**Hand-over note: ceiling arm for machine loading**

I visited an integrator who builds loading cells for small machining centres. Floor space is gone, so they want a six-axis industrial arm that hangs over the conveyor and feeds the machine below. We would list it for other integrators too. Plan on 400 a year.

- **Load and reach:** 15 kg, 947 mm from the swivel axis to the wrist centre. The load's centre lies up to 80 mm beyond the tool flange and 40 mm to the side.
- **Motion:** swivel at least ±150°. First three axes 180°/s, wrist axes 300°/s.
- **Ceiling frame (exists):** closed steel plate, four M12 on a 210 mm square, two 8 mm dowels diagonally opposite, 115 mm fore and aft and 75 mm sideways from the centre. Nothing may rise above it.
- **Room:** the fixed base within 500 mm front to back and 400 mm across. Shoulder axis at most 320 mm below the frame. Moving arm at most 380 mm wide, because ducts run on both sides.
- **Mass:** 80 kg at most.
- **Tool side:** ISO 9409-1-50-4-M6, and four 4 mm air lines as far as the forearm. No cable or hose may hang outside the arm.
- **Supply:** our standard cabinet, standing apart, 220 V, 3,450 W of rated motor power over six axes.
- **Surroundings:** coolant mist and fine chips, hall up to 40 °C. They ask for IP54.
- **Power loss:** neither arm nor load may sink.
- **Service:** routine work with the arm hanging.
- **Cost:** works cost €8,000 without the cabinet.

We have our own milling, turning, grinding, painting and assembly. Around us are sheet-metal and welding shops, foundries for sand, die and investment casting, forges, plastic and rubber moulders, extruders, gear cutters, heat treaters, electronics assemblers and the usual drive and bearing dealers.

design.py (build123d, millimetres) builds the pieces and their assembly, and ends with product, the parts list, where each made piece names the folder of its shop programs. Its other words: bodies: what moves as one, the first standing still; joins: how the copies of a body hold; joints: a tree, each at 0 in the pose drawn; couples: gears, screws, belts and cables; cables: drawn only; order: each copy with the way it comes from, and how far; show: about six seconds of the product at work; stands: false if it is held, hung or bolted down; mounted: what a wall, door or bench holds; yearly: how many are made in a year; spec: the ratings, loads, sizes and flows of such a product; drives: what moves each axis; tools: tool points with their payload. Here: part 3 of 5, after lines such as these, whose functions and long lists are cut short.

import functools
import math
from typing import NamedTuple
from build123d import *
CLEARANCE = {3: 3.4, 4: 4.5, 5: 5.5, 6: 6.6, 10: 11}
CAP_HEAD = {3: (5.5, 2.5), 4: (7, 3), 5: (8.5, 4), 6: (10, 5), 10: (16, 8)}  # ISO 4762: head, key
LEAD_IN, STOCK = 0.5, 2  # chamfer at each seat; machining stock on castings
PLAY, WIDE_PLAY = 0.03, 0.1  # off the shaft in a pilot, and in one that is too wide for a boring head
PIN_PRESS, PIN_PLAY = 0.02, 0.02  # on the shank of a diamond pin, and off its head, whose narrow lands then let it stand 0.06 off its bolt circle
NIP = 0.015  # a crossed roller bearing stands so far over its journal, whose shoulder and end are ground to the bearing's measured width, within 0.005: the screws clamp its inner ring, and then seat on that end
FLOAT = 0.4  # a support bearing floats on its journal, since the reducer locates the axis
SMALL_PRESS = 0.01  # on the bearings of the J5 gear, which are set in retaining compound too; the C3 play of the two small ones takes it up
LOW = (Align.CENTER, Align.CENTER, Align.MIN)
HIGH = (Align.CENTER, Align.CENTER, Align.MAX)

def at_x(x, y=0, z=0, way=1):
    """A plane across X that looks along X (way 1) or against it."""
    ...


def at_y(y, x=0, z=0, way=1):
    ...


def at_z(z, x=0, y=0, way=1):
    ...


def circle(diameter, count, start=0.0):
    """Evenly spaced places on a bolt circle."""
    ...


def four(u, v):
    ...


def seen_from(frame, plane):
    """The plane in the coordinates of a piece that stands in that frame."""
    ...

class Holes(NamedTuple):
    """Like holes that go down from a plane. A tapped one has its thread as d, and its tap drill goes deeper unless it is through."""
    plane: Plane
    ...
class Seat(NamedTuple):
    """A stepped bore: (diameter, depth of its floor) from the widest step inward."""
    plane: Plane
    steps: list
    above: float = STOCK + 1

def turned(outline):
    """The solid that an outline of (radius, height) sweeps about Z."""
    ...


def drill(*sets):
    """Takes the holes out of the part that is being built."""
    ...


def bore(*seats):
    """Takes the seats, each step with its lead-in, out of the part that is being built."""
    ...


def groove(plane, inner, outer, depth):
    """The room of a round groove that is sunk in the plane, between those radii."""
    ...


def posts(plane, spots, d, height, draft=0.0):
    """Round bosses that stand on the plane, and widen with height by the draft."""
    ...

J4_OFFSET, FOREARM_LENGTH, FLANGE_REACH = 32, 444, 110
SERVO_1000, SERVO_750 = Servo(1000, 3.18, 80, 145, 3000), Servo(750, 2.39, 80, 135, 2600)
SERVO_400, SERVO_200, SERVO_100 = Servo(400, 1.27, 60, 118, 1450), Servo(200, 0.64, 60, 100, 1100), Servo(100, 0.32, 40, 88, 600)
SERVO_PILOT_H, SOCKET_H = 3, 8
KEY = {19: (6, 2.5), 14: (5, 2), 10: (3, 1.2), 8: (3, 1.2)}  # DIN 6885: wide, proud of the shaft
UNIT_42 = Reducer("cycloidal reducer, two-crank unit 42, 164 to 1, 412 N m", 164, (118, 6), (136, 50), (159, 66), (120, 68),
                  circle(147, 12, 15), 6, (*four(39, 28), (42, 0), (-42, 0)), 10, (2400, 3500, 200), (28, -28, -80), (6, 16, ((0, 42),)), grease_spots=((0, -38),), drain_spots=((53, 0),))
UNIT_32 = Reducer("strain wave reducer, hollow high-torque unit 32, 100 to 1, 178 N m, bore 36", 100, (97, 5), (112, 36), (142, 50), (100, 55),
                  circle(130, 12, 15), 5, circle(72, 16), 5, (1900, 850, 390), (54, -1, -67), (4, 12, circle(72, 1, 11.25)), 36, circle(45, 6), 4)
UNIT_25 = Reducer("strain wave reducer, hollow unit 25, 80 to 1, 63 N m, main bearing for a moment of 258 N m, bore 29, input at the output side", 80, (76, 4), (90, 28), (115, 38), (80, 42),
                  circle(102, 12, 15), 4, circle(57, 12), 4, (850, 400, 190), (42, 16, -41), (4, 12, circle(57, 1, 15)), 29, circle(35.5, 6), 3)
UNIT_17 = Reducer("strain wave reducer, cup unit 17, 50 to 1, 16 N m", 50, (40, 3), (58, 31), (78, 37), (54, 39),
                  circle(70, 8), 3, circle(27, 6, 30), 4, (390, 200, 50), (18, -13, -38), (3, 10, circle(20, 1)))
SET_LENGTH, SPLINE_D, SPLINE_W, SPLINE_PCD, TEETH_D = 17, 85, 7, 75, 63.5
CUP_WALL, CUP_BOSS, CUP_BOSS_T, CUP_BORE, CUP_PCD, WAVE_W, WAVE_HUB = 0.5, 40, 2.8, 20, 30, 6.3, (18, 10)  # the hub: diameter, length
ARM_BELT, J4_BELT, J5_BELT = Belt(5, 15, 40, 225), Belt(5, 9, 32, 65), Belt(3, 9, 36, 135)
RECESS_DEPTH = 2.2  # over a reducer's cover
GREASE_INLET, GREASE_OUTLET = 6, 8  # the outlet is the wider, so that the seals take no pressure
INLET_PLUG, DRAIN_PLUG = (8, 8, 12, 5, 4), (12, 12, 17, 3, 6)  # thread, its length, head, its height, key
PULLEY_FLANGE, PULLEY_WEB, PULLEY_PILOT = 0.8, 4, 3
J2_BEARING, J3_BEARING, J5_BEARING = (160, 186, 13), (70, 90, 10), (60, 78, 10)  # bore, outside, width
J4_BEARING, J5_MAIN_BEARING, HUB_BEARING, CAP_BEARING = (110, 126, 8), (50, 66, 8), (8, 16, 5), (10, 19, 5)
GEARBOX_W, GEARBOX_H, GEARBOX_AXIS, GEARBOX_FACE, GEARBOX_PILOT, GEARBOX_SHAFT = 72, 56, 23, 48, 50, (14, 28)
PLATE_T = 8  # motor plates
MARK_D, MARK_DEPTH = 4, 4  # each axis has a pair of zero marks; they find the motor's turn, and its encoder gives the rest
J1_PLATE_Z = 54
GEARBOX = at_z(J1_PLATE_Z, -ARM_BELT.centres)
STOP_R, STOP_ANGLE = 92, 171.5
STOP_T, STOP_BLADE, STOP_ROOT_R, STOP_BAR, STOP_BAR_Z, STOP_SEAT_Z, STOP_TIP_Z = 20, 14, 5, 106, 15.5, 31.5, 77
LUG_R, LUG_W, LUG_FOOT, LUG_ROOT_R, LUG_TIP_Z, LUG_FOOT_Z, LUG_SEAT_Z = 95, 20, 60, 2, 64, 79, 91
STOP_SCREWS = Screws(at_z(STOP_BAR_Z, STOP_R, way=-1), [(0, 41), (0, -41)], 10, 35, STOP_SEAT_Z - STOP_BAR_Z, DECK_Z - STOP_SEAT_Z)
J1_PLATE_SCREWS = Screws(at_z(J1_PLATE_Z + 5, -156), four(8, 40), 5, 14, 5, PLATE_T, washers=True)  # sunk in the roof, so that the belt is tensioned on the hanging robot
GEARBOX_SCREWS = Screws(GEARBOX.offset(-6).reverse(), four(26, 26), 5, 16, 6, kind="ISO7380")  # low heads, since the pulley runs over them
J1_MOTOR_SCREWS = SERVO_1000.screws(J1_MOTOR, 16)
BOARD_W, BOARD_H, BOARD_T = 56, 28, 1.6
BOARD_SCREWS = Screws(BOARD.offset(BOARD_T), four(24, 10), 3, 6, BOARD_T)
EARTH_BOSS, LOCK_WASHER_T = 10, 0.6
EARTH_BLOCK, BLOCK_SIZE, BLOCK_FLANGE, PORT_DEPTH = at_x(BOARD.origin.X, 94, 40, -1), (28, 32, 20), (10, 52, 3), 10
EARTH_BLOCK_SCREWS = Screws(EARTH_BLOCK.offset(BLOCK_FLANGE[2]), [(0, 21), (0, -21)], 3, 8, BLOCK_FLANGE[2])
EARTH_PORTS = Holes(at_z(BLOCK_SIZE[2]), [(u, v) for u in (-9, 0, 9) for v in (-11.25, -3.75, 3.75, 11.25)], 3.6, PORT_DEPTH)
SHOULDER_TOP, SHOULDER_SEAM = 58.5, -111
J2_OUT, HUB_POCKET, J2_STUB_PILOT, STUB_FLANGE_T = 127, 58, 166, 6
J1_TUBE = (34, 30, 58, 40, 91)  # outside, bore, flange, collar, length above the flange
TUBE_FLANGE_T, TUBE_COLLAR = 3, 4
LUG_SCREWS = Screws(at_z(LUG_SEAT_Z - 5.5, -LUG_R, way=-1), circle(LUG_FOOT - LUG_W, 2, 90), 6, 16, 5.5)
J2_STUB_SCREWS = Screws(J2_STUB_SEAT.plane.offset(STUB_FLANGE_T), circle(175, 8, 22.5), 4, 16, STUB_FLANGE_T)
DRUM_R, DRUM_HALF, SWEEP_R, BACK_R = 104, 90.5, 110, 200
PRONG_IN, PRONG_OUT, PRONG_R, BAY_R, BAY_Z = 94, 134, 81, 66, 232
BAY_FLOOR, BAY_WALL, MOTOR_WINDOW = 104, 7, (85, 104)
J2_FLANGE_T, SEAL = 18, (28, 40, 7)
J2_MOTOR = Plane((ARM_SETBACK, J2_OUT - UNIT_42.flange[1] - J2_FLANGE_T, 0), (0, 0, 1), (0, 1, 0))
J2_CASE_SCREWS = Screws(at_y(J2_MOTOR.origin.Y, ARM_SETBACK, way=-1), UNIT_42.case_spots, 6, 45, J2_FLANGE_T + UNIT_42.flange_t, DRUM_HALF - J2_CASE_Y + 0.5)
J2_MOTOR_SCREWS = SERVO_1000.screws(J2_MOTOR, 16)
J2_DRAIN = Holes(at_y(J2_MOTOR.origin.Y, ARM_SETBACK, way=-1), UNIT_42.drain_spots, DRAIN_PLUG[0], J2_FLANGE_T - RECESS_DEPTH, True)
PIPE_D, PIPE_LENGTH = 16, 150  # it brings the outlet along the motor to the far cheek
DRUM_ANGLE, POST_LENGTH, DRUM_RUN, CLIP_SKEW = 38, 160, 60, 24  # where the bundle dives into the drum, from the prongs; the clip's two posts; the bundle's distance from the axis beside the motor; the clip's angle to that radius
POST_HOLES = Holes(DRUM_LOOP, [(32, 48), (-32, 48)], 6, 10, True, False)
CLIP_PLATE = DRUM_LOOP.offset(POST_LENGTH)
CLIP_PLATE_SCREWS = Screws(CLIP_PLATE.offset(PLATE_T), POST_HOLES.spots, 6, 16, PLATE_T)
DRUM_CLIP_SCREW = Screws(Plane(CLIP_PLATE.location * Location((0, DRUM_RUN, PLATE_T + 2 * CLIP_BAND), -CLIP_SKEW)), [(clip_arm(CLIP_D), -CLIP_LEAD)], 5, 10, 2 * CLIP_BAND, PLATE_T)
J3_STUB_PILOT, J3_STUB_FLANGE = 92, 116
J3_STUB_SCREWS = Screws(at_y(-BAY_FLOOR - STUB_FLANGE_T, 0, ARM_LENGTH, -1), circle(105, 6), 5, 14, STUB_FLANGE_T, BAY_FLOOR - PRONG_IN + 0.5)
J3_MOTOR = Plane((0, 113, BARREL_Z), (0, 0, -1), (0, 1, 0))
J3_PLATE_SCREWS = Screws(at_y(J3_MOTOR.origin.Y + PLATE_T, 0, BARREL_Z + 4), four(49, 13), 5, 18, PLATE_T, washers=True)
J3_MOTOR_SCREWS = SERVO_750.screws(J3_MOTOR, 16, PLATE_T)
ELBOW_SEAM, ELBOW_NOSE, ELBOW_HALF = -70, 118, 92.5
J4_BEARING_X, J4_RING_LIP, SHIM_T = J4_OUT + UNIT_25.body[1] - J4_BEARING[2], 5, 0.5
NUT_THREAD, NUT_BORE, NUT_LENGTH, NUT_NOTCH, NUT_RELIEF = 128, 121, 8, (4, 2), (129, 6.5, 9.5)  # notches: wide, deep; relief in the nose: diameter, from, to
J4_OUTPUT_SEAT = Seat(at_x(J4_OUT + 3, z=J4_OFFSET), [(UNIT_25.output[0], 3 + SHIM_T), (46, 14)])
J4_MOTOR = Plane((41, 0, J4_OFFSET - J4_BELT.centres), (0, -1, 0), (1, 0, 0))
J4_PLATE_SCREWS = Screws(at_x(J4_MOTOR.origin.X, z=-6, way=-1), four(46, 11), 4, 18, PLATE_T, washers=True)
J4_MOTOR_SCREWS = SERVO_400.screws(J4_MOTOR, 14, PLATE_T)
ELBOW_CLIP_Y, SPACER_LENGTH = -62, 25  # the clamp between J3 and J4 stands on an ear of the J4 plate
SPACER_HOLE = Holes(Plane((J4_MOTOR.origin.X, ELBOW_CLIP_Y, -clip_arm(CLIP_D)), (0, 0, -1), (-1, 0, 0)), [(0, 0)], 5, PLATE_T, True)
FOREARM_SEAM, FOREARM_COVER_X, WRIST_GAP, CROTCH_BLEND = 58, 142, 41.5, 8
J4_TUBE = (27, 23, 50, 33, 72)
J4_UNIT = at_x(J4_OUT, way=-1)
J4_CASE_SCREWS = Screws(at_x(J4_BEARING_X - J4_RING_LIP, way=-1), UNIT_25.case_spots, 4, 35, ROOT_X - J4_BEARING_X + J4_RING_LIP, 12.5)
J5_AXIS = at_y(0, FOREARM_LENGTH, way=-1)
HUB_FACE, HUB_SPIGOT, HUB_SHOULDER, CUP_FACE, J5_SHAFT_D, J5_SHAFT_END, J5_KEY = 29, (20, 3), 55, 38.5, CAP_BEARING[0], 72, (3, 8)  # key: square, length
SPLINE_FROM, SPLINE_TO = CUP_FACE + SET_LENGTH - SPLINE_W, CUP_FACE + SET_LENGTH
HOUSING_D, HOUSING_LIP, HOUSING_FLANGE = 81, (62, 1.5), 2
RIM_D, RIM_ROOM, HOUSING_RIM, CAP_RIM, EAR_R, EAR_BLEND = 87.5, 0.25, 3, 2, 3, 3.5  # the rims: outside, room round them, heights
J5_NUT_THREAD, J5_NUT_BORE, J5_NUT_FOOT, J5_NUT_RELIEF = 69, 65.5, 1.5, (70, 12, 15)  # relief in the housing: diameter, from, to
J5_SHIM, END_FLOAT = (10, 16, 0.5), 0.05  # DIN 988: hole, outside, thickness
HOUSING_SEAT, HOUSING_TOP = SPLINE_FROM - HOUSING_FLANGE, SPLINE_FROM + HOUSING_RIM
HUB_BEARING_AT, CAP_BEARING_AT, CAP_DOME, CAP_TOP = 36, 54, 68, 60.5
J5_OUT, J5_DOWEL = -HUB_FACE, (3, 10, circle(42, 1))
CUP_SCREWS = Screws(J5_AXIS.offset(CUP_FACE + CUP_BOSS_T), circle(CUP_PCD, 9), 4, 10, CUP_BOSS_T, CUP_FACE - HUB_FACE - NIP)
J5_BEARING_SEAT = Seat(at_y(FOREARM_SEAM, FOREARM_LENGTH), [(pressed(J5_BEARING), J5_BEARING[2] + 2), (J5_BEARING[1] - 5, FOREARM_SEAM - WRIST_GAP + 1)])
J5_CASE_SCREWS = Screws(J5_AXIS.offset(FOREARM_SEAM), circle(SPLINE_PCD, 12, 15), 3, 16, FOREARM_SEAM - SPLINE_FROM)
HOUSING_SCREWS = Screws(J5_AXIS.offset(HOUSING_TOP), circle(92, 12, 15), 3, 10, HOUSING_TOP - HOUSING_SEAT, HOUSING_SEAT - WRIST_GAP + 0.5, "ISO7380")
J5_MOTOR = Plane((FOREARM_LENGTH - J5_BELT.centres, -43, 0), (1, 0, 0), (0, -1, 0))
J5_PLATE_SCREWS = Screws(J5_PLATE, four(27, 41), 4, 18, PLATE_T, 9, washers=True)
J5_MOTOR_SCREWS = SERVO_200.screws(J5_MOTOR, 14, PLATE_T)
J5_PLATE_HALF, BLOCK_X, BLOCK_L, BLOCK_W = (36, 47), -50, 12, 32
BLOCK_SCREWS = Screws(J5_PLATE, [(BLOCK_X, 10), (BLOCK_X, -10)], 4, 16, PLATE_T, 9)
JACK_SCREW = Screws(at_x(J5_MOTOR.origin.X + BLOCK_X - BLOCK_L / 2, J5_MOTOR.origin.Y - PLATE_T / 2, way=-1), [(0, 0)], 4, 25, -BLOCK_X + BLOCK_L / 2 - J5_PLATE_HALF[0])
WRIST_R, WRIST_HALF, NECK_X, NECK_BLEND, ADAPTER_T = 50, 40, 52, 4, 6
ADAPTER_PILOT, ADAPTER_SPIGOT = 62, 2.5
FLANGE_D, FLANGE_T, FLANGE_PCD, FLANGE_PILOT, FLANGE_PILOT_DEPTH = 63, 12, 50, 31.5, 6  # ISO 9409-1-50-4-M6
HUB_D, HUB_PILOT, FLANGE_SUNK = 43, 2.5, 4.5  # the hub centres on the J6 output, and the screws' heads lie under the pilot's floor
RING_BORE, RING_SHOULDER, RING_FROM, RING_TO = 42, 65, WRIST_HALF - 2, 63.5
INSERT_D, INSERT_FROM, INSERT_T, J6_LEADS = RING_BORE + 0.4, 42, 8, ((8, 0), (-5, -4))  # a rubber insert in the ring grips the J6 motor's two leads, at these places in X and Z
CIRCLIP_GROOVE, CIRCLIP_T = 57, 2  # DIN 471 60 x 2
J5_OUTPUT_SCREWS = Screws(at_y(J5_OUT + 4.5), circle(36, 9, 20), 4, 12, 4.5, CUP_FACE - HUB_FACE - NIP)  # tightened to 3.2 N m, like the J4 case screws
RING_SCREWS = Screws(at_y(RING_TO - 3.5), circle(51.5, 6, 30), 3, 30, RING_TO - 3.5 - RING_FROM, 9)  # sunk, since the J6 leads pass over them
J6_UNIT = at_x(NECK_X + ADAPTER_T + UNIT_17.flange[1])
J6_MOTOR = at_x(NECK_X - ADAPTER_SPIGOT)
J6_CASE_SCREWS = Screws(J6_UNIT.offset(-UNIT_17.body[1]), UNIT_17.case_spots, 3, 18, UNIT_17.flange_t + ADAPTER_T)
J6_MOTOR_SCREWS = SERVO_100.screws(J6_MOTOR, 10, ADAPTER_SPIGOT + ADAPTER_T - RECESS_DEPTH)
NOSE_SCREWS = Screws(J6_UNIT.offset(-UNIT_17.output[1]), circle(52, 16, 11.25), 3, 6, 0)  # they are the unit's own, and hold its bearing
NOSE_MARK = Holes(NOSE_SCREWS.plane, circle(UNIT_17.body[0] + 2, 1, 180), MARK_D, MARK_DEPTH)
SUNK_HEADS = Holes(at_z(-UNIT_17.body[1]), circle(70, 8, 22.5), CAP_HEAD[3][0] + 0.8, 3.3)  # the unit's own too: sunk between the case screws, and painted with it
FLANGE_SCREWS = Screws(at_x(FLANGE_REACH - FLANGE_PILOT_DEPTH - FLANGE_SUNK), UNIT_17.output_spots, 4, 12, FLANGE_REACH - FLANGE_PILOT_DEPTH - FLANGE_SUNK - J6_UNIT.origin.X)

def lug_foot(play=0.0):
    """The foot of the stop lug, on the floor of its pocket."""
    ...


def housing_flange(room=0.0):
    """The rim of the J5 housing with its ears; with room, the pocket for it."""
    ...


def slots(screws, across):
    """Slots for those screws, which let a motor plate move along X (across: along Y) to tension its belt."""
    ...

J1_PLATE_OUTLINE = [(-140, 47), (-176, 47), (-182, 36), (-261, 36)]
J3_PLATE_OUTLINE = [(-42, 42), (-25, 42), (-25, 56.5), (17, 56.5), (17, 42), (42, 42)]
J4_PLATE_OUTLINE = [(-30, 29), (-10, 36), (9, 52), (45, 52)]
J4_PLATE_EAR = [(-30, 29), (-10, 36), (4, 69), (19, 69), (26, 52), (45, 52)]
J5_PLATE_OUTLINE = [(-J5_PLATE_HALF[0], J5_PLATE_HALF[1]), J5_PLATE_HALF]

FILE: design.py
J4_PLATE = Plane(J4_MOTOR.origin, (0, 0, 1), J4_MOTOR.z_dir)
PLATE_R = 4
GEARBOX_SEATS = GEARBOX_SCREWS.counterbores(PLATE_T - GEARBOX_SCREWS.grip)


def plate(plane, half_outline, pilot_at, pilot, other_half=None):
    """A plate with a pilot bore, which is symmetric about the plane's X unless its other half is given."""
    with BuildPart() as blank:
        with BuildSketch(plane):
            Polygon(*((x, -y) for x, y in half_outline), *(other_half or half_outline)[::-1], align=None)
            fillet(vertices(), PLATE_R)
        extrude(amount=PLATE_T)
        bore(Seat(pilot_at, [(pilot, PLATE_T)]))
    return blank.part


def make_j1_plate():
    with BuildPart() as part:
        add(plate(at_z(J1_PLATE_Z - PLATE_T), J1_PLATE_OUTLINE, GEARBOX, GEARBOX_PILOT))
        drill(GEARBOX_SEATS)
        drill(GEARBOX_SCREWS.clearance(), J1_PLATE_SCREWS.threads())
    return part.part


def make_j3_plate():
    with BuildPart() as part:
        add(plate(J3_MOTOR, J3_PLATE_OUTLINE, J3_MOTOR.reverse(), SERVO_750.pilot))
        extrude(slots(J3_PLATE_SCREWS, True), -PLATE_T, mode=Mode.SUBTRACT)
        drill(J3_MOTOR_SCREWS.threads())
    return part.part


def make_j4_plate():
    with BuildPart() as part:
        add(plate(J4_PLATE, J4_PLATE_OUTLINE, J4_MOTOR.reverse(), SERVO_400.pilot, J4_PLATE_EAR))
        extrude(slots(J4_PLATE_SCREWS, True), -PLATE_T, mode=Mode.SUBTRACT)
        drill(J4_MOTOR_SCREWS.threads(), SPACER_HOLE)
    return part.part


def make_j5_plate():
    with BuildPart() as part:
        add(plate(J5_MOTOR, J5_PLATE_OUTLINE, J5_MOTOR.reverse(), SERVO_200.pilot))
        extrude(slots(J5_PLATE_SCREWS, False), -PLATE_T, mode=Mode.SUBTRACT)
        drill(J5_MOTOR_SCREWS.threads(), JACK_SCREW.threads())
    return part.part


CLIP_PLATE_OUTLINE = [(26, 18), (40, 40), (40, 56), (24, 56), (16, 40)]  # the bundle dives between its ears


def make_clip_plate():
    with BuildPart() as part:
        with BuildSketch(CLIP_PLATE):
            Polygon(*CLIP_PLATE_OUTLINE, *((-u, v) for u, v in CLIP_PLATE_OUTLINE[::-1]), align=None)
            fillet(vertices(), PLATE_R)
        extrude(amount=PLATE_T)
        drill(CLIP_PLATE_SCREWS.clearance(), DRUM_CLIP_SCREW.threads())
    return part.part


def make_j4_shim():
    with BuildPart() as shim:
        with BuildSketch(J4_UNIT):
            Circle(UNIT_25.output[0] / 2 - 0.5)
            Circle(J4_OUTPUT_SEAT.steps[1][0] / 2, mode=Mode.SUBTRACT)
            with Locations(UNIT_25.output_spots + UNIT_25.dowel[2]):
                Circle(CLEARANCE[UNIT_25.output_screw] / 2, mode=Mode.SUBTRACT)
        extrude(amount=SHIM_T)
    return shim.part


def make_tension_block():
    with BuildPart() as part:
        with BuildSketch(J5_MOTOR):
            with Locations((BLOCK_X, 0)):
                RectangleRounded(BLOCK_L, BLOCK_W, 2)
        extrude(amount=PLATE_T)
        drill(BLOCK_SCREWS.clearance(), JACK_SCREW.clearance(depth=BLOCK_L))
    return part.part


# ================================================================ the J1 stop, pulleys, tubes, stubs, rings and flanges
def lathe_part(outline, chamfers=()):
    """A ring about Z from its section (radius, height), with a lead-in at the listed corners."""
    with BuildPart() as ring:
        with BuildSketch(Plane.XZ):
            Polygon(*outline, align=None)
            if chamfers:
                chamfer([v for v in vertices() if any(math.dist((v.X, v.Y), outline[k]) < 0.001 for k in chamfers)], LEAD_IN)
        revolve(axis=Axis.Z)
    return ring.part


def make_stop_pin():
    with BuildPart() as pin:
        with BuildSketch(at_x(STOP_R - STOP_T / 2, z=STOP_BAR_Z)):
            Rectangle(STOP_BAR, STOP_SEAT_Z - STOP_BAR_Z, align=(Align.CENTER, Align.MIN))
            Rectangle(STOP_BLADE, STOP_TIP_Z - STOP_BAR_Z, align=(Align.CENTER, Align.MIN))
            fillet(vertices().filter_by_position(Axis.X, -STOP_BLADE, STOP_BLADE).group_by(Axis.Y)[-2], STOP_ROOT_R)
            fillet(vertices().filter_by(lambda v: abs(v.X) > STOP_BAR / 2 - 1 or v.Y > STOP_TIP_Z - STOP_BAR_Z - 1), 2)
        extrude(amount=STOP_T)
        drill(STOP_SCREWS.clearance())
    return pin.part


def lug_tooth(length):
    """The tooth of the stop lug, so long, at its root. Its flanks lie flat on the pin's blade at both ends of the turn."""
    lean = math.radians(180 - STOP_ANGLE)
    flank = [(-r, r * math.tan(lean) - STOP_BLADE / 2 / math.cos(lean)) for r in (LUG_R - length / 2, LUG_R + length / 2)]
    with BuildSketch(at_z(LUG_FOOT_Z)) as tooth:
        Polygon(*flank, *((x, -y) for x, y in flank[::-1]), align=None)
    return tooth.sketch


LUG_SINKS = LUG_SCREWS.counterbores(LUG_SCREWS.plane.origin.Z - LUG_FOOT_Z)


def make_stop_lug():
    with BuildPart() as lug:
        extrude(lug_foot(WIDE_PLAY), LUG_SEAT_Z - LUG_FOOT_Z)
        extrude(lug_tooth(LUG_W - WIDE_PLAY), LUG_FOOT_Z - LUG_TIP_Z, dir=(0, 0, -1))
        fillet(edges().filter_by_position(Axis.Z, LUG_FOOT_Z - 0.1, LUG_FOOT_Z + 0.1).filter_by(GeomType.LINE).filter_by(Axis.Y, reverse=True), LUG_ROOT_R)
        drill(LUG_SINKS)
        drill(LUG_SCREWS.clearance())
    return lug.part


def htd_groove(belt):
    """A pulley's groove, toward X: a round root and flared flanks, which run on past the rim."""
    depth, root, flare, tip = belt.groove
    centre, out = Vector(belt.tip_r - depth + root, 0), Vector(1, 0).rotate(Axis.Z, flare)
    foot = centre + out.rotate(Axis.Z, 90) * root
    with BuildSketch() as gap:
        with BuildLine():
            arc = ThreePointArc((foot.X, -foot.Y), (centre.X - root, 0), foot)
            mouth = foot + out * root
            Polyline(arc @ 1, mouth, (mouth.X, -mouth.Y), arc @ 0)
        make_face()
    return gap.sketch


@functools.cache
def toothed_disc(belt):
    """The section of an HTD pulley."""
    gap = htd_groove(belt)
    with BuildSketch() as disc:
        Circle(belt.tip_r)
        with PolarLocations(0, belt.teeth, belt.first_groove):
            add(gap, mode=Mode.SUBTRACT)
        fillet(vertices().filter_by(lambda v: math.hypot(v.X, v.Y) > belt.tip_r - 0.001 and abs(v.Y) > 0.001), belt.groove[3])
    return disc.sketch


def pulley_width(belt):
    return belt.width + (1 if belt.width > 10 else 2)


def pulley_section(belt, unit):
    """Of a pulley for a reducer's hollow shaft, which ends at Z = 0."""
    pilot, hole, top = unit.input[0] / 2, unit.bore / 2 + 0.5, pulley_width(belt) - PULLEY_PILOT
    return [(pilot, -PULLEY_PILOT), (belt.tip_r, -PULLEY_PILOT), (belt.tip_r, top), (pilot, top), (pilot, PULLEY_WEB), (hole, PULLEY_WEB), (hole, 0), (pilot, 0)]


def pulley_holes(unit):
    return Holes(at_z(PULLEY_WEB), unit.input_spots, CLEARANCE[unit.input_screw], PULLEY_WEB)


def hollow_pulley(belt, unit):
    with BuildPart() as pulley:
        add(lathe_part(pulley_section(belt, unit), [0, 3]))
        extrude(toothed_disc(belt), pulley_width(belt), both=True, mode=Mode.INTERSECT)
        drill(pulley_holes(unit))
    return pulley.part


def make_arm_pulley():
    return hollow_pulley(ARM_BELT, UNIT_32)


def make_j4_pulley():
    return hollow_pulley(J4_BELT, UNIT_25)


def tube_section(outside, hole, flange, collar, length):
    """Of a cable tube. Its flange stands on Z = 0, its mouths are flared."""
    r, top, t = hole / 2, TUBE_FLANGE_T + TUBE_COLLAR, TUBE_FLANGE_T - 0.1
    return [(r + 1, -length), (outside / 2, -length), (outside / 2, 0), (flange / 2 - 0.1, 0), (flange / 2 - 0.1, t), (collar / 2 - 0.1, t), (collar / 2 - 0.1, top),
            (collar / 2 - 1.6, top), (r, top - 4), (r, 2 - length)]


def make_j1_tube():
    return lathe_part(tube_section(*J1_TUBE), [1, 6])


def make_j4_tube():
    return lathe_part(tube_section(*J4_TUBE), [1, 6])


def stub_section(journal, width, shoulder, step, pilot, length, flange, hole):
    """Of a hollow stub: its flange stands on Z = 0, and its pilot, shoulder and journal follow below."""
    seat = [(shoulder / 2, -length), (shoulder / 2, -length - step)] if step else []
    return [(hole / 2, -length - step - width), (hole / 2, STUB_FLANGE_T), (flange / 2, STUB_FLANGE_T), (flange / 2, 0), (pilot / 2, 0), (pilot / 2, -length), *seat,
            (journal / 2, -length - step), (journal / 2, -length - step - width)]


J2_STUB = stub_section(J2_BEARING[0] - PLAY, J2_BEARING[2] + FLOAT, 0, 0, J2_STUB_PILOT - WIDE_PLAY, -SHOULDER_SEAM - DRUM_HALF - FLOAT, 184, 150)
J3_STUB = stub_section(J3_BEARING[0] - PLAY, J3_BEARING[2] + FLOAT, J3_BEARING[0] + 5, PRONG_IN - ELBOW_HALF - FLOAT, J3_STUB_PILOT - PLAY, BAY_FLOOR - PRONG_IN, J3_STUB_FLANGE, 60)


def stub(section, screws):
    with BuildPart() as part:
        add(lathe_part(section, [0, 1, 2, 5, -1]))
        drill(screws.clearance(at_z(STUB_FLANGE_T)))
    return part.part


def make_j2_stub():
    return stub(J2_STUB, J2_STUB_SCREWS)


def make_j3_stub():
    return stub(J3_STUB, J3_STUB_SCREWS)


RING_R, RING_STEP = (J5_BEARING[0] - PLAY) / 2, FOREARM_SEAM - J5_BEARING_SEAT.steps[0][1]
GROOVE_FROM = RING_STEP + J5_BEARING[2] + FLOAT
J5_RING = [(RING_BORE / 2 - 2, RING_FROM), (RING_R, RING_FROM), (RING_R, WRIST_HALF + 0.5), (RING_SHOULDER / 2, WRIST_HALF + 0.5), (RING_SHOULDER / 2, RING_STEP - FLOAT),
           (RING_R, RING_STEP - FLOAT), (RING_R, GROOVE_FROM), (CIRCLIP_GROOVE / 2, GROOVE_FROM), (CIRCLIP_GROOVE / 2, GROOVE_FROM + CIRCLIP_T + 0.15), (RING_R, GROOVE_FROM + CIRCLIP_T + 0.15),
           (RING_R, RING_TO), (RING_BORE / 2, RING_TO), (RING_BORE / 2, INSERT_FROM), (RING_BORE / 2 - 2, INSERT_FROM)]
RING_HOLES = RING_SCREWS.clearance(at_z(RING_SCREWS.plane.origin.Y))
RING_SINKS = Holes(RING_HOLES.plane, RING_HOLES.spots, 6, 0, above=RING_TO - RING_SCREWS.plane.origin.Y)


def make_j5_ring():
    with BuildPart() as ring:
        add(lathe_part(J5_RING, [0, 1, 10, 11]))
        drill(RING_SINKS)
        drill(RING_HOLES)
    return ring.part


def ring_outline(*steps):
    """The corners of a ring's section from (diameter, from, to) for each step of its wall: up the outside, then down the bore."""
    return [(d / 2, z) for d, *ends in steps for z in ends]


J4_FLANGE_X = J4_BEARING_X + J4_BEARING[2]
J4_RING_HOLES = J4_CASE_SCREWS.clearance(at_z(-J4_BEARING[2] - J4_RING_LIP, way=-1), J4_BEARING[2] + J4_RING_LIP - NIP)


def make_j4_ring():
    """It ends short of the J4 unit's flange, which begins at Z = 0. Its journal is ground to the bearing's bore, without play, and to its width."""
    back = J4_RING_HOLES.plane.origin.Z
    with BuildPart() as ring:
        add(lathe_part(ring_outline((UNIT_25.flange[0], back, -J4_BEARING[2]), (J4_BEARING[0], -J4_BEARING[2], -NIP), (UNIT_25.body[0], -NIP, back + 2.5),
                                    (UNIT_25.body[0] + 1, back + 2, back)), [0, 3, 4]))
        drill(J4_RING_HOLES)
    return ring.part


def ring_nut(thread, *bores):
    """It stands on a bearing's outer ring at Z = 0; bores: the steps of its bore, from the top down."""
    with BuildPart() as nut:
        add(lathe_part(ring_outline((thread, 0, NUT_LENGTH), *bores), [0, 1, 2]))
        with BuildSketch(at_z(NUT_LENGTH)):  # for a face spanner
            with PolarLocations(bores[0][0] / 2, 4):
                Rectangle(2 * (thread - bores[0][0]), NUT_NOTCH[0])
        extrude(amount=-NUT_NOTCH[1], mode=Mode.SUBTRACT)
    return nut.part


def make_j4_nut():
    return ring_nut(NUT_THREAD, (NUT_BORE, NUT_LENGTH, 0))


def make_j5_nut():
    return ring_nut(J5_NUT_THREAD, (J5_NUT_BORE, NUT_LENGTH, J5_NUT_FOOT), (HOUSING_LIP[0], J5_NUT_FOOT, 0))


MAIN_BEARING_TO, HUB_BEARING_TO, CAP_BEARING_TO = HUB_FACE + J5_MAIN_BEARING[2], HUB_BEARING_AT + HUB_BEARING[2], CAP_BEARING_AT + CAP_BEARING[2]
WAVE_FROM = CAP_BEARING_AT - WAVE_HUB[1]
COLLAR_TO = WAVE_FROM - J5_SHIM[2]
HUB_CUP_THREADS = CUP_SCREWS.seen_from(J5_AXIS).threads()
HUB_END = HUB_FACE + NIP
HUB_WRIST_THREADS = Holes(at_z(HUB_END, way=-1), J5_OUTPUT_SCREWS.spots, J5_OUTPUT_SCREWS.size, J5_OUTPUT_SCREWS.wall, True)
HUB_DOWEL_HOLE = Holes(HUB_WRIST_THREADS.plane, J5_DOWEL[2], J5_DOWEL[0], J5_DOWEL[1] / 2 + 1, through=False)
HOUSING_THREADS, EAR_HOLES = J5_CASE_SCREWS.seen_from(J5_AXIS).threads(), HOUSING_SCREWS.seen_from(J5_AXIS).clearance()
J5_CAP_RELIEF = at_z(SPLINE_TO, way=-1), CAP_BEARING[1] / 2 + 3, TEETH_D / 2 + 1.5, 1  # clear of flexspline and wave generator
J5_KEYS = [WAVE_FROM + WAVE_HUB[1] / 2, J5_SHAFT_END - 6]  # their middles


def j5_case_holes(top, depth):
    return J5_CASE_SCREWS.clearance(at_z(top), depth)

def make_j5_hub():
    spigot, lip, floor = HUB_FACE - HUB_SPIGOT[1], CUP_FACE - 0.5, HUB_BEARING_AT - END_FLOAT
    outside = ring_outline((HUB_SPIGOT[0] - PLAY, spigot, HUB_END), (J5_MAIN_BEARING[0], HUB_END, MAIN_BEARING_TO), (HUB_SHOULDER, MAIN_BEARING_TO, lip), (CUP_BOSS + 2, lip, CUP_FACE),
                           (CUP_BORE, CUP_FACE, HUB_BEARING_TO))
    pocket = ring_outline((HUB_BEARING[1], HUB_BEARING_TO, floor), (HUB_BEARING[1] - 2, floor, HUB_BEARING_AT - 1), (0, HUB_BEARING_AT - 1, spigot))
    with BuildPart() as hub:
        add(lathe_part(outside + pocket, [0, 2, 9, 10]))
        drill(HUB_CUP_THREADS, HUB_WRIST_THREADS, HUB_DOWEL_HOLE)
    return hub.part


def housing_section(outside, thread):
    """Of the J5 housing, with its flange and the bore for its nut so wide. The bearing stands over its seat, so that the nut bears on it."""
    end, mouth = HUB_FACE - HOUSING_LIP[1], HOUSING_TOP - J5_NUT_RELIEF[2]
    return ring_outline((HOUSING_D - PLAY, end, HOUSING_SEAT), (outside, HOUSING_SEAT, HOUSING_TOP), (SPLINE_D, HOUSING_TOP, SPLINE_FROM), (thread, SPLINE_FROM, mouth),
                        (J5_MAIN_BEARING[1] - SMALL_PRESS, mouth, HUB_FACE), (HOUSING_LIP[0], HUB_FACE, end))


def make_j5_housing():
    ears, (wide, start, end) = housing_flange(), J5_NUT_RELIEF
    with BuildPart() as housing:
        add(lathe_part(housing_section(RIM_D, J5_NUT_THREAD), [0, 8]))
        with BuildSketch(at_z(HOUSING_SEAT)):
            add(ears)
            Circle(SPLINE_D / 2, mode=Mode.SUBTRACT)
        extrude(amount=HOUSING_TOP - HOUSING_SEAT)
        add(posts(at_z(HOUSING_TOP - end), [(0, 0)], wide, end - start), mode=Mode.SUBTRACT)
        drill(HOUSING_THREADS, EAR_HOLES)
    return housing.part


def make_j5_cap():
    with BuildPart() as cap:
        add(lathe_part(ring_outline((2 * J5_CAP_RELIEF[1], CAP_BEARING_AT, SPLINE_TO), (SPLINE_D, SPLINE_TO, SPLINE_TO - CAP_RIM), (RIM_D, SPLINE_TO - CAP_RIM, FOREARM_SEAM), (CAP_DOME, FOREARM_SEAM, CAP_TOP),
                                    (CAP_BEARING[1] - 2.5, CAP_TOP, CAP_BEARING_TO), (CAP_BEARING[1] - SMALL_PRESS, CAP_BEARING_TO, CAP_BEARING_AT)), [7, 8, 11]))
        add(groove(*J5_CAP_RELIEF), mode=Mode.SUBTRACT)
        drill(j5_case_holes(FOREARM_SEAM, FOREARM_SEAM - SPLINE_TO))
    return cap.part


def j5_keyway(middle):
    """On the floor of a keyway of the J5 shaft; the key stands toward X."""
    with BuildSketch(at_x(J5_SHAFT_D / 2 + KEY[J5_SHAFT_D][1] - J5_KEY[0], z=middle)) as keyway:
        SlotOverall(J5_KEY[1], J5_KEY[0], 90)
    return keyway.sketch


def make_j5_shaft():
    """The shim on its collar and the cap's bearing hold the wave generator between them."""
    with BuildPart() as shaft:
        add(lathe_part(ring_outline((HUB_BEARING[0] + SMALL_PRESS, HUB_BEARING_AT, HUB_BEARING_TO), (J5_SHAFT_D, HUB_BEARING_TO, HUB_BEARING_TO + 1), (J5_SHAFT_D + 4, HUB_BEARING_TO + 1, COLLAR_TO),
                                    (J5_SHAFT_D, COLLAR_TO, J5_SHAFT_END), (0, J5_SHAFT_END, HUB_BEARING_AT)), [0, 7]))
        for middle in J5_KEYS:
            extrude(j5_keyway(middle), J5_KEY[0], mode=Mode.SUBTRACT)
    return shaft.part


J2_O_RING, J6_O_RING = (126, 2), (58, 1.5)  # bore, cord


def face_groove(o_ring, face):
    """The corners of an O-ring's groove, from outside in: it squeezes the cord by a quarter."""
    hole, cord = o_ring
    outer, inner = hole / 2 + 1.2 * cord, hole / 2 - 0.2 * cord
    return [(outer, face), (outer, face - 0.75 * cord), (inner, face - 0.75 * cord), (inner, face)]


J2_FLANGE = [(SERVO_1000.pilot / 2, 0), (UNIT_42.flange[0] / 2, 0), (UNIT_42.flange[0] / 2, J2_FLANGE_T), *face_groove(J2_O_RING, J2_FLANGE_T), (UNIT_42.cover[0] / 2, J2_FLANGE_T),
             (UNIT_42.cover[0] / 2, J2_FLANGE_T - RECESS_DEPTH), (SEAL[1] / 2, J2_FLANGE_T - RECESS_DEPTH), (SEAL[1] / 2, J2_FLANGE_T - RECESS_DEPTH - SEAL[2] - 0.5),
             (SEAL[0] / 2 + 2, J2_FLANGE_T - RECESS_DEPTH - SEAL[2] - 0.5), (SEAL[0] / 2 + 2, SERVO_PILOT_H + 0.5), (SERVO_1000.pilot / 2, SERVO_PILOT_H + 0.5)]
J2_FLANGE_HOLES = (J2_CASE_SCREWS.seen_from(J2_MOTOR).clearance(depth=J2_FLANGE_T), J2_MOTOR_SCREWS.seen_from(J2_MOTOR).threads(),
                   *(holes._replace(plane=seen_from(J2_MOTOR, holes.plane)) for holes in (J2_DRAIN, POST_HOLES)))


def make_j2_motor_flange():
    with BuildPart() as flange:
        add(lathe_part(J2_FLANGE, [0, 1, 2, 7, 9]))
        drill(*J2_FLANGE_HOLES)
    return flange.part


ADAPTER_TOP = ADAPTER_SPIGOT + ADAPTER_T
J6_ADAPTER = [(SERVO_100.pilot / 2, 0), ((ADAPTER_PILOT - PLAY) / 2, 0), ((ADAPTER_PILOT - PLAY) / 2, ADAPTER_SPIGOT), (UNIT_17.flange[0] / 2, ADAPTER_SPIGOT), (UNIT_17.flange[0] / 2, ADAPTER_TOP),
              *face_groove(J6_O_RING, ADAPTER_TOP), (UNIT_17.cover[0] / 2, ADAPTER_TOP), (UNIT_17.cover[0] / 2, ADAPTER_TOP - RECESS_DEPTH), (SERVO_100.pilot / 2, ADAPTER_TOP - RECESS_DEPTH)]
J6_ADAPTER_HOLES = J6_CASE_SCREWS.seen_from(J6_MOTOR).clearance(at_z(ADAPTER_TOP), ADAPTER_T), J6_MOTOR_SCREWS.seen_from(J6_MOTOR).threads()
ADAPTER_MARK = Holes(at_z(ADAPTER_TOP), circle(UNIT_17.flange[0] + 1.6, 1), MARK_D, MARK_DEPTH, above=1)  # zero mark of J5


def make_j6_adapter():
    with BuildPart() as adapter:
        add(lathe_part(J6_ADAPTER, [0, 1, 9]))
        drill(*J6_ADAPTER_HOLES, ADAPTER_MARK)
    return adapter.part


# ================================================================ tool flange: its face lies at Z = 0
FLANGE_BACK = FLANGE_REACH - J6_UNIT.origin.X
TOOL_FLANGE = [(0, -FLANGE_BACK), (UNIT_17.output[0] / 2, -FLANGE_BACK), (UNIT_17.output[0] / 2, -FLANGE_BACK - HUB_PILOT), (HUB_D / 2, -FLANGE_BACK - HUB_PILOT), (HUB_D / 2, -FLANGE_T),
               (FLANGE_D / 2, -FLANGE_T), (FLANGE_D / 2, 0), (FLANGE_PILOT / 2, 0), (FLANGE_PILOT / 2, -FLANGE_PILOT_DEPTH), (0, -FLANGE_PILOT_DEPTH)]
TOOL_HOLES = Holes(at_z(0), circle(FLANGE_PCD, 4, 45), 6, FLANGE_T, True)
TOOL_PIN_HOLE = Holes(at_z(0), circle(FLANGE_PCD, 1), 6, FLANGE_T)  # H7
NOTCH_W, NOTCH_R, NOTCH_DEPTH = 5, 30, 8  # zero mark of J6
FLANGE_LOBES = Holes(at_z(-FLANGE_PILOT_DEPTH - FLANGE_SUNK), FLANGE_SCREWS.spots, 8, 0, above=FLANGE_PILOT_DEPTH + FLANGE_SUNK)
J6_DOWEL_HOLE = Holes(at_z(-FLANGE_PILOT_DEPTH), UNIT_17.dowel[2], UNIT_17.dowel[0], FLANGE_BACK - FLANGE_PILOT_DEPTH)


def make_tool_flange():
    with BuildPart() as flange:
        add(lathe_part(TOOL_FLANGE, [2, 5, 6, 7]))
        with BuildSketch():
            SlotCenterPoint((-NOTCH_R - NOTCH_W, 0), (-NOTCH_R, 0), NOTCH_W)
        extrude(amount=-NOTCH_DEPTH, mode=Mode.SUBTRACT)
        drill(FLANGE_LOBES)
        drill(FLANGE_SCREWS.clearance(FLANGE_LOBES.plane), TOOL_HOLES, TOOL_PIN_HOLE, J6_DOWEL_HOLE)
    return flange.part


# ================================================================ battery board
BOARD_HOLE = 3.2
CELL_PLUG, BATTERY_PLUG = (-12, -7, BOARD_T + 6), (12, -7, BOARD_T + 6)  # the mouths of its two keyed sockets


def make_battery_board():
    with BuildPart() as board:
        with BuildSketch():
            Rectangle(BOARD_W, BOARD_H)
            with Locations(BOARD_SCREWS.spots):
                Circle(BOARD_HOLE / 2, mode=Mode.SUBTRACT)
        extrude(amount=BOARD_T)
    return board.part


# ================================================================ bought pieces, drawn to their outer sizes
@functools.cache
def make_screw(kind, size, length):
    head, key = CAP_HEAD[size]
    with BuildPart() as screw:
        if kind == "ISO7380":
            top, key = 0.55 * size, {3: 2, 4: 2.5, 5: 3}[size]
            add(turned([(0, 0), (0.95 * size, 0), (0.95 * size, 0.4), (0.78 * size, 0.33 * size), (0.45 * size, top), (0, top)]))
        else:
            top = size
            Cylinder(head / 2, top, align=LOW)
            chamfer(edges().sort_by(Axis.Z)[-1], 0.1 * size)
        Cylinder(size / 2, length, align=HIGH)
        with BuildSketch(at_z(top)):
            RegularPolygon(key / 2, 6, major_radius=False)
        extrude(amount=-0.55 * top, mode=Mode.SUBTRACT)
    return screw.part


def make_set_screw():
    with BuildPart() as screw:
        Cylinder(SET_SCREW[0] / 2, SET_SCREW[1], align=HIGH)
        chamfer(edges().sort_by(Axis.Z)[0], 0.5)
        with BuildSketch():
            RegularPolygon(1, 6, major_radius=False)
        extrude(amount=-2, mode=Mode.SUBTRACT)
    return screw.part


def make_dowel(d, length):
    with BuildPart() as pin:
        Cylinder(d / 2, length, align=LOW)
        chamfer(edges().filter_by(GeomType.CIRCLE), 0.1 * d)
    return pin.part


def make_diamond_pin(d, length):
    """A round shank on a head with two lands. They lie on Y and bear along the bolt circle, so that the pin only clocks, and the pilot alone centres."""
    land, waist = d / 6, 0.7 * d
    with BuildPart() as pin:
        add(make_dowel(d + PIN_PRESS, length))
        with BuildSketch(mode=Mode.PRIVATE) as head:
            Polygon((waist / 2, 0), *four(land / 2, d / 2)[:2], (-waist / 2, 0), *four(land / 2, d / 2)[2:], align=None)
            Circle((d - PIN_PLAY) / 2, mode=Mode.INTERSECT)
        with BuildSketch():
            Circle(d)
            add(head.sketch, mode=Mode.SUBTRACT)
        extrude(amount=length / 2 + LEAD_IN, mode=Mode.SUBTRACT)
    return pin.part


def make_washer(hole, outside, thickness):
    return lathe_part(ring_outline((outside, 0, thickness), (hole, thickness, 0)))


def make_j5_key():
    with BuildPart() as key:
        extrude(j5_keyway(0), J5_KEY[0])
    return key.part


def make_lock_washer():
    """As pressed flat under a screw's head at the origin."""
    with BuildPart() as washer:
        with BuildSketch():
            Circle(5)
            with PolarLocations(5, 11):
                Rectangle(2.4, 0.8, mode=Mode.SUBTRACT)
            Circle(2.65, mode=Mode.SUBTRACT)
        extrude(amount=-LOCK_WASHER_T)
    return washer.part


def keyed(d, grow=0.0, close=False):
    """The section of a shaft with its key toward X; grown, that of the bore for it. A close bore has room only round the key."""
    wide, proud = KEY[d]
    with BuildSketch() as section:
        Circle((d if close else d + grow) / 2)
        Rectangle(d / 2 + proud + 8 * grow, wide + grow, align=(Align.MIN, Align.CENTER))
    return section.sketch


def keyed_end(d, length, end):
    """The keyed length of a shaft that ends at that height."""
    with BuildPart() as shaft:
        extrude(at_z(end) * keyed(d), -length)
    return shaft.part


def servo_body(servo, start, end):
    """A length of the frame, with the corners cleared for the screws."""
    reach = CAP_HEAD[servo.screw][0] / 2 + 1
    with BuildPart() as body:
        with BuildSketch(at_z(-start)):
            Rectangle(servo.frame, servo.frame)
            with Locations([(x + math.copysign(10, x), y + math.copysign(10, y)) for x, y in circle(servo.pcd, 4, 45)]):
                RectangleRounded(20 + 2 * reach, 20 + 2 * reach, reach, mode=Mode.SUBTRACT)
        extrude(amount=start - end)
    return body.part


def rotor_section(servo, gap=0.0):
    shaft, magnets = servo.shaft / 2 + gap, servo.frame / 4 + gap
    return [(0, 1 + SERVO_PILOT_H), (shaft, 1 + SERVO_PILOT_H), (shaft, gap - 14), (magnets, gap - 14), (magnets, 8 - gap - servo.brake_at), (shaft, 8 - gap - servo.brake_at),
            (shaft, 10 - gap - servo.length), (0, 10 - gap - servo.length)]


@functools.cache
def make_servo_stator(servo):
    with BuildPart() as stator:
        with BuildSketch():
            RectangleRounded(servo.frame, servo.frame, 0.075 * servo.frame)
        extrude(amount=-servo.flange)
        Cylinder((servo.pilot - PLAY) / 2, SERVO_PILOT_H, align=LOW)
        add(servo_body(servo, servo.flange, servo.brake_at))
        with Locations(servo.power_socket):  # keyed plug for phases, earth and brake
            Box(SOCKET_H, 16, 16)
        add(turned(rotor_section(servo, 0.04)), mode=Mode.SUBTRACT)
        drill(Holes(at_z(0), circle(servo.pcd, 4, 45), CLEARANCE[servo.screw], servo.flange))
    return stator.part


@functools.cache
def make_servo_rotor(servo):
    with BuildPart() as rotor:
        add(turned(rotor_section(servo)))
        Cylinder(servo.shaft / 2, servo.shaft_length, align=LOW)
        add(keyed_end(servo.shaft, servo.shaft_length - 10, servo.shaft_length))
    return rotor.part


@functools.cache
def make_servo_brake(servo):
    with BuildPart() as brake:
        add(servo_body(servo, servo.brake_at, servo.encoder_at))
        add(turned(rotor_section(servo, 0.5)), mode=Mode.SUBTRACT)
    return brake.part


@functools.cache
def make_servo_encoder(servo):
    with BuildPart() as encoder:
        with Locations(at_z(-servo.encoder_at)):
            Cylinder(servo.frame / 2 - 1, servo.length - servo.encoder_at, align=HIGH)
        fillet(edges().sort_by(Axis.Z)[0], 2)
        with Locations(servo.encoder_socket):  # keyed plug
            Box(SOCKET_H + 2, 12, 12)
        add(turned(rotor_section(servo, 0.5)), mode=Mode.SUBTRACT)
    return encoder.part


def input_section(unit, gap=0.0):
    """The input, with the collar that its bearings hold; with a gap, the room for it."""
    d, top, low = unit.input
    r, hole, level = (d - PLAY) / 2 + gap, 0 if gap else unit.bore / 2, 4 - unit.body[1]
    if gap:
        top, low = top + (2 if unit.bore else gap), low - 1
    return [(hole, top), (r, top), (r, level + gap), (r + 4, level + gap), (r + 4, level - 6 - gap), (r, level - 6 - gap), (r, low), (hole, low)]


def output_section(unit, gap=0.0):
    """The output, with the inner ring of its main bearing."""
    r, low = (unit.output[0] - PLAY) / 2 + gap, 4.5 - unit.body[1] - gap
    race = -unit.output[1] - 3 + gap
    return [(0, gap), (r, gap), (r, race), (r + 3, race), (r + 3, low), (0, low)]


def case_holes(unit):
    return Holes(at_z(-unit.body[1]), unit.case_spots, CLEARANCE[unit.case_screw], unit.flange_t)


def output_holes(unit):
    return Holes(at_z(0), unit.output_spots, unit.output_screw, {4: 8.5, 5: 10, 6: 12, 10: 18}[unit.output_screw], True)


def input_holes(unit):
    end = unit.driven_end
    return Holes(at_z(end, way=1 if end > 0 else -1), unit.input_spots, unit.input_screw, 8, True)


@functools.cache
def make_reducer_case(unit):
    body, flange, cover = (unit.body[0] - PLAY) / 2, unit.flange[0] / 2, (unit.cover[0] - PLAY) / 2
    with BuildPart() as case:
        add(lathe_part([(0, -unit.output[1]), (0, -unit.cover[1]), (cover, -unit.cover[1]), (cover, -unit.flange[1]), (flange, -unit.flange[1]), (flange, -unit.body[1]),
                        (body, -unit.body[1]), (body, -unit.output[1])], [2, 5, 7]))
        add([turned(output_section(unit, 0.04)), turned(input_section(unit, 0.04))], mode=Mode.SUBTRACT)
        drill(case_holes(unit))
        if unit.drain_spots:  # the room of the gears, through which the grease flows from inlet to outlet
            add(groove(at_z(4.5 - unit.body[1]), unit.input[0] / 2 + 10, unit.body[0] / 2 - 3, 12), mode=Mode.SUBTRACT)
            drill(Holes(at_z(-unit.body[1] - 1), unit.drain_spots, GREASE_OUTLET, unit.cover[1] - unit.body[1]))
    return case.part


NOSE_THREADS = NOSE_SCREWS.seen_from(J6_UNIT).threads()._replace(through=True)


def make_j6_reducer_case():
    with BuildPart() as case:
        add(make_reducer_case(UNIT_17))
        drill(NOSE_THREADS, NOSE_MARK._replace(plane=NOSE_THREADS.plane), SUNK_HEADS)
        floor, (head, key) = SUNK_HEADS.plane.offset(-SUNK_HEADS.depth), CAP_HEAD[3]
        with BuildSketch(floor):
            with Locations(SUNK_HEADS.spots):
                Circle(head / 2)
                RegularPolygon(key / 2, 6, major_radius=False, mode=Mode.SUBTRACT)
        extrude(amount=3)
    return case.part


@functools.cache
def make_reducer_output(unit):
    with BuildPart() as output:
        add(lathe_part(output_section(unit), [1]))
        add(turned(input_section(unit, 0.2)), mode=Mode.SUBTRACT)
        drill(output_holes(unit), Holes(at_z(0), unit.dowel[2], unit.dowel[0], unit.dowel[1] / 2 + 1), Holes(at_z(0), unit.grease_spots, GREASE_INLET, unit.body[1]))
    return output.part


def make_hollow_input(unit):
    with BuildPart() as shaft:
        add(lathe_part(input_section(unit), [1, 6]))
        drill(input_holes(unit))
    return shaft.part


def make_circular_spline():
    with BuildPart() as spline:
        add(lathe_part(ring_outline((SPLINE_D, SPLINE_FROM, SPLINE_TO), (TEETH_D + 0.08, SPLINE_TO, SPLINE_FROM)), [0, 1]))
        drill(j5_case_holes(SPLINE_TO, SPLINE_W))
    return spline.part


def make_flexspline():
    floor, top = CUP_FACE + 1, CUP_FACE + CUP_BOSS_T
    with BuildPart() as cup:
        add(lathe_part(ring_outline((CUP_BOSS, CUP_FACE, floor), (TEETH_D, floor, SPLINE_TO), (TEETH_D - 2 * CUP_WALL, SPLINE_TO, floor + CUP_WALL), (CUP_BOSS, floor + CUP_WALL, top), (CUP_BORE, top, CUP_FACE))))
        drill(CUP_SCREWS.seen_from(J5_AXIS).clearance())
    return cup.part


def make_wave_generator():
    """With its bearing, drawn round."""
    rim, web = SPLINE_TO - WAVE_W, CAP_BEARING_AT - 0.5
    with BuildPart() as wave:
        add(lathe_part(ring_outline((WAVE_HUB[0], WAVE_FROM, rim), (TEETH_D - 2 * CUP_WALL - 0.08, rim, SPLINE_TO), (CUP_BOSS, SPLINE_TO, web), (J5_SHAFT_D + 2.8, web, CAP_BEARING_AT), (0, CAP_BEARING_AT, WAVE_FROM))))
        extrude(at_z(WAVE_FROM) * keyed(J5_SHAFT_D, PLAY, close=True), WAVE_HUB[1], mode=Mode.SUBTRACT)
    return wave.part


def make_bored_input(blank, servo, motor):
    """An input with a keyed bore for the shaft of a motor that stands on that plane."""
    with BuildPart() as sleeve:
        add(blank)
        extrude(motor * keyed(servo.shaft, PLAY), servo.shaft_length + 0.5, mode=Mode.SUBTRACT)
    return sleeve.part


# The bevel gearbox stands on Z = 0; its output points down, and its motor comes from -Y.
BEVEL = (14, 20)  # least and greatest radius of both bevel wheels
GEARBOX_INLET = at_y(-GEARBOX_FACE, 0, GEARBOX_AXIS, -1)
GEARBOX_THREADS = GEARBOX_SCREWS.seen_from(GEARBOX).threads()._replace(through=True), J1_MOTOR_SCREWS.seen_from(GEARBOX).threads()._replace(through=True)


def gearbox_shaft(gap=0.0):
    r, back, front = GEARBOX_SHAFT[0] / 2 + gap, GEARBOX_AXIS - BEVEL[1] - gap, GEARBOX_AXIS - BEVEL[0] + gap
    return turned([(0, -GEARBOX_SHAFT[1]), (r, -GEARBOX_SHAFT[1]), (r, back), (BEVEL[1] - 0.1 + 5 * gap, back), (BEVEL[0] - 0.1 + 5 * gap, front), (r, front), (r, 48 + gap), (0, 48 + gap)])


def gearbox_sleeve(gap=0.0):
    r, back, front = 15 + gap, BEVEL[1] - GEARBOX_FACE + gap, BEVEL[0] - GEARBOX_FACE - 50 * gap
    return turned([(0, gap - 4), (r, gap - 4), (r, back), (BEVEL[1] - 0.1 + 5 * gap, back), (BEVEL[0] - 0.1 + 5 * gap, front), (0, front)]).moved(GEARBOX_INLET.location)


def make_gearbox_case():
    with BuildPart() as case:
        with BuildSketch():
            RectangleRounded(GEARBOX_W, GEARBOX_W, 4)
        extrude(amount=GEARBOX_H)
        Cylinder((GEARBOX_PILOT - PLAY) / 2, 5, align=HIGH)
        with BuildSketch(GEARBOX_INLET):
            RectangleRounded(SERVO_1000.frame, SERVO_1000.frame, 6)
        extrude(amount=GEARBOX_W / 2 + 0.5 - GEARBOX_FACE)
        add(posts(GEARBOX_INLET.offset(-5).reverse(), [(0, 0)], 44, 10))
        bore(Seat(GEARBOX_INLET, [(SERVO_1000.pilot, SERVO_PILOT_H + 1)]))
        add(gearbox_shaft(0.04), mode=Mode.SUBTRACT)
        add(gearbox_sleeve(0.04), mode=Mode.SUBTRACT)
        drill(*GEARBOX_THREADS)
    return case.part


def make_gearbox_output():
    with BuildPart() as shaft:
        add(gearbox_shaft())
        add(keyed_end(GEARBOX_SHAFT[0], 18, 18 - GEARBOX_SHAFT[1]))
    return shaft.part


SET_SCREW = (4, 6)  # ISO 4026


def set_screw_hole(belt):
    return Holes(at_y(belt.tip_r), [(0, 0)], SET_SCREW[0], belt.tip_r, True)


@functools.cache
def make_drive_pulley(belt, shaft, flanged=True):
    """Each belt has one pulley with two flanges, which guides it, and one without, over which it is slid."""
    half = belt.width / 2 + (0.3 if flanged else 1)
    with BuildPart() as pulley:
        extrude(toothed_disc(belt), half, both=True)
        if flanged:
            add([posts(at_z(way * half, way=way), [(0, 0)], 2 * belt.tip_r + 2 * belt.back + 1.5, PULLEY_FLANGE)[0] for way in (1, -1)])
        extrude(keyed(shaft, PLAY), belt.width, both=True, mode=Mode.SUBTRACT)
        drill(set_screw_hole(belt))
    return pulley.part


@functools.cache
def make_belt(belt):
    """It lies round a pulley at the origin and one along Y."""
    height, crown, root = belt.tooth
    land, along = belt.tip_r + 0.02, [(k + 0.5) * belt.pitch for k in range(belt.centres // belt.pitch)]
    wrap = [belt.first_groove + 360 * k / belt.teeth for k in range(belt.teeth // 2)]
    half = [*(Location((0, y)) for y in along), *(Location((0, belt.centres), turn) for turn in wrap)]
    places = half + [Location((0, belt.centres), 180) * place for place in half]
    middle, blend = Vector(land - height + crown, 0), Vector(land - root, math.sqrt((crown + root) ** 2 - (height - crown - root) ** 2))  # centres of the crown and of a root's fillet
    inward = (middle - blend).normalized()
    side = [blend + Vector(root, 0), blend + (inward + Vector(1, 0)).normalized() * root, blend + inward * root]
    tooth = [*(Vector(p.X, -p.Y) for p in side), middle - Vector(crown, 0), *side[::-1]]
    rows = [[(place * Pos(p)).position for p in tooth] for place in places]
    teeth = Wire([edge for row, after in zip(rows, [*rows[1:], rows[0]]) for edge in (*(Edge.make_three_point_arc(*row[k:k + 3]) for k in (0, 2, 4)), Edge.make_line(row[-1], after[0]))])
    back = Wire(SlotCenterToCenter(belt.centres, 2 * (belt.tip_r + belt.back), 90).edges()).moved(Pos(0, belt.centres / 2))
    return Solid.extrude(Face(back, [teeth]).moved(Pos(0, 0, -belt.width / 2)), (0, 0, belt.width))


def bearing_race(sizes, gap):
    hole, outside, width = sizes
    r = hole / 2 + 0.16 * (outside - hole) + gap
    return [(r, 0.3 * width), (r + 1.5, 0.4 * width), (r + 1.5, 0.6 * width), (r, 0.7 * width)]


def make_inner_ring(sizes):
    race = bearing_race(sizes, 0)
    return lathe_part([(sizes[0] / 2, 0), (race[0][0], 0), *race, (race[0][0], sizes[2]), (sizes[0] / 2, sizes[2])], [0, -1])


def make_outer_ring(sizes):
    """With the balls and both seals."""
    race, (hole, outside, width) = bearing_race(sizes, 0.04)[::-1], sizes
    lip = outside / 2 - 0.16 * (outside - hole)
    return lathe_part([(outside / 2, 0), (outside / 2, width), (lip, width), (lip, width - 0.5), (race[0][0], width - 0.5), *race, (race[0][0], 0.5), (lip, 0.5), (lip, 0)], [0, 1])


def make_circlip():
    with BuildPart() as clip:
        with BuildSketch():
            with Locations((1.5, 0)):
                Circle(CIRCLIP_GROOVE / 2 + 4.3)
            with PolarLocations(CIRCLIP_GROOVE / 2 + 3.7, 2, 170, 40):
                Circle(3.7)
                Circle(1.25, mode=Mode.SUBTRACT)
            Circle(CIRCLIP_GROOVE / 2, mode=Mode.SUBTRACT)
            Rectangle(CIRCLIP_GROOVE, 6.3, align=(Align.MAX, Align.CENTER), mode=Mode.SUBTRACT)
        extrude(amount=CIRCLIP_T)
    return clip.part


def make_shaft_seal():
    shaft, outside, width = SEAL[0] / 2, SEAL[1] / 2, SEAL[2]
    return lathe_part([(shaft + 1, 0), (outside, 0), (outside, width), (outside - 1.5, width), (outside - 1.5, 2), (shaft + 2.5, 2), (shaft + 2.5, width - 1), (shaft + 0.5, width - 1), (shaft, width - 2)])


def make_o_ring(sizes):
    with BuildPart() as ring:
        Torus((sizes[0] + sizes[1]) / 2, sizes[1] / 2)
    return ring.part


def make_plug(thread, length, head, height, key):
    with BuildPart() as plug:
        Cylinder(head / 2, height, align=LOW)
        chamfer(edges().sort_by(Axis.Z)[-1], 0.8)
        Cylinder(thread / 2, length, align=HIGH)
        with BuildSketch(at_z(height)):
            RegularPolygon(key / 2, 6, major_radius=False)
        extrude(amount=-key, mode=Mode.SUBTRACT)
    return plug.part


PIPE_THREAD = Holes(at_z(PIPE_LENGTH), [(0, 0)], DRAIN_PLUG[0], DRAIN_PLUG[1] + 3, True)


def make_drain_pipe():
    with BuildPart() as pipe:
        Cylinder(PIPE_D / 2, PIPE_LENGTH, align=LOW)
        with BuildSketch(PIPE_THREAD.plane):
            RegularPolygon(DRAIN_PLUG[2] / 2, 6, major_radius=False)
        extrude(amount=-PIPE_THREAD.depth)
        Cylinder(DRAIN_PLUG[0] / 2, DRAIN_PLUG[1], align=HIGH)
        Cylinder(GREASE_OUTLET / 2, 3 * PIPE_LENGTH, mode=Mode.SUBTRACT)
        drill(PIPE_THREAD)
    return pipe.part


AIR_TUBE, FITTING_THREAD, FITTING_LENGTH = 4, 10, 15


def make_air_fitting():
    with BuildPart() as fitting:
        with BuildSketch():
            RegularPolygon(5.5, 6, major_radius=False)
        extrude(amount=3)
        add(turned([(0, 5.5), (4.5, 5.5), (5, 5), (5, 3), (4, 0), (4, -FITTING_THREAD), (3.3, -FITTING_THREAD), (3.3, -FITTING_LENGTH), (0, -FITTING_LENGTH)]))
        Cylinder(AIR_TUBE / 2 + 0.05, 3 * FITTING_LENGTH, mode=Mode.SUBTRACT)
    return fitting.part


def make_nut(size, flats, height):
    with BuildPart() as nut:
        with BuildSketch():
            RegularPolygon(flats / 2, 6, major_radius=False)
            Circle(size / 2, mode=Mode.SUBTRACT)
        extrude(amount=height)
    return nut.part


SPACER_STUD = 8
SPACERS = {"Clip spacer": (5, 8, SPACER_LENGTH), "Clip post": (6, 10, POST_LENGTH)}  # thread, across flats, length


def spacer_thread(size, length):
    return Holes(at_z(length), [(0, 0)], size, min(2 * size, length - 3), True)


def make_spacer(size, flats, length):
    with BuildPart() as spacer:
        with BuildSketch():
            RegularPolygon(flats / 2, 6, major_radius=False)
        extrude(amount=length)
        Cylinder(size / 2, SPACER_STUD, align=HIGH)
        drill(spacer_thread(size, length))
    return spacer.part


def make_earth_block():
    with BuildPart() as terminals:
        Box(*BLOCK_SIZE, align=LOW)
        Box(*BLOCK_FLANGE, align=LOW)
        drill(EARTH_PORTS, EARTH_BLOCK_SCREWS.seen_from(EARTH_BLOCK).clearance())
    return terminals.part
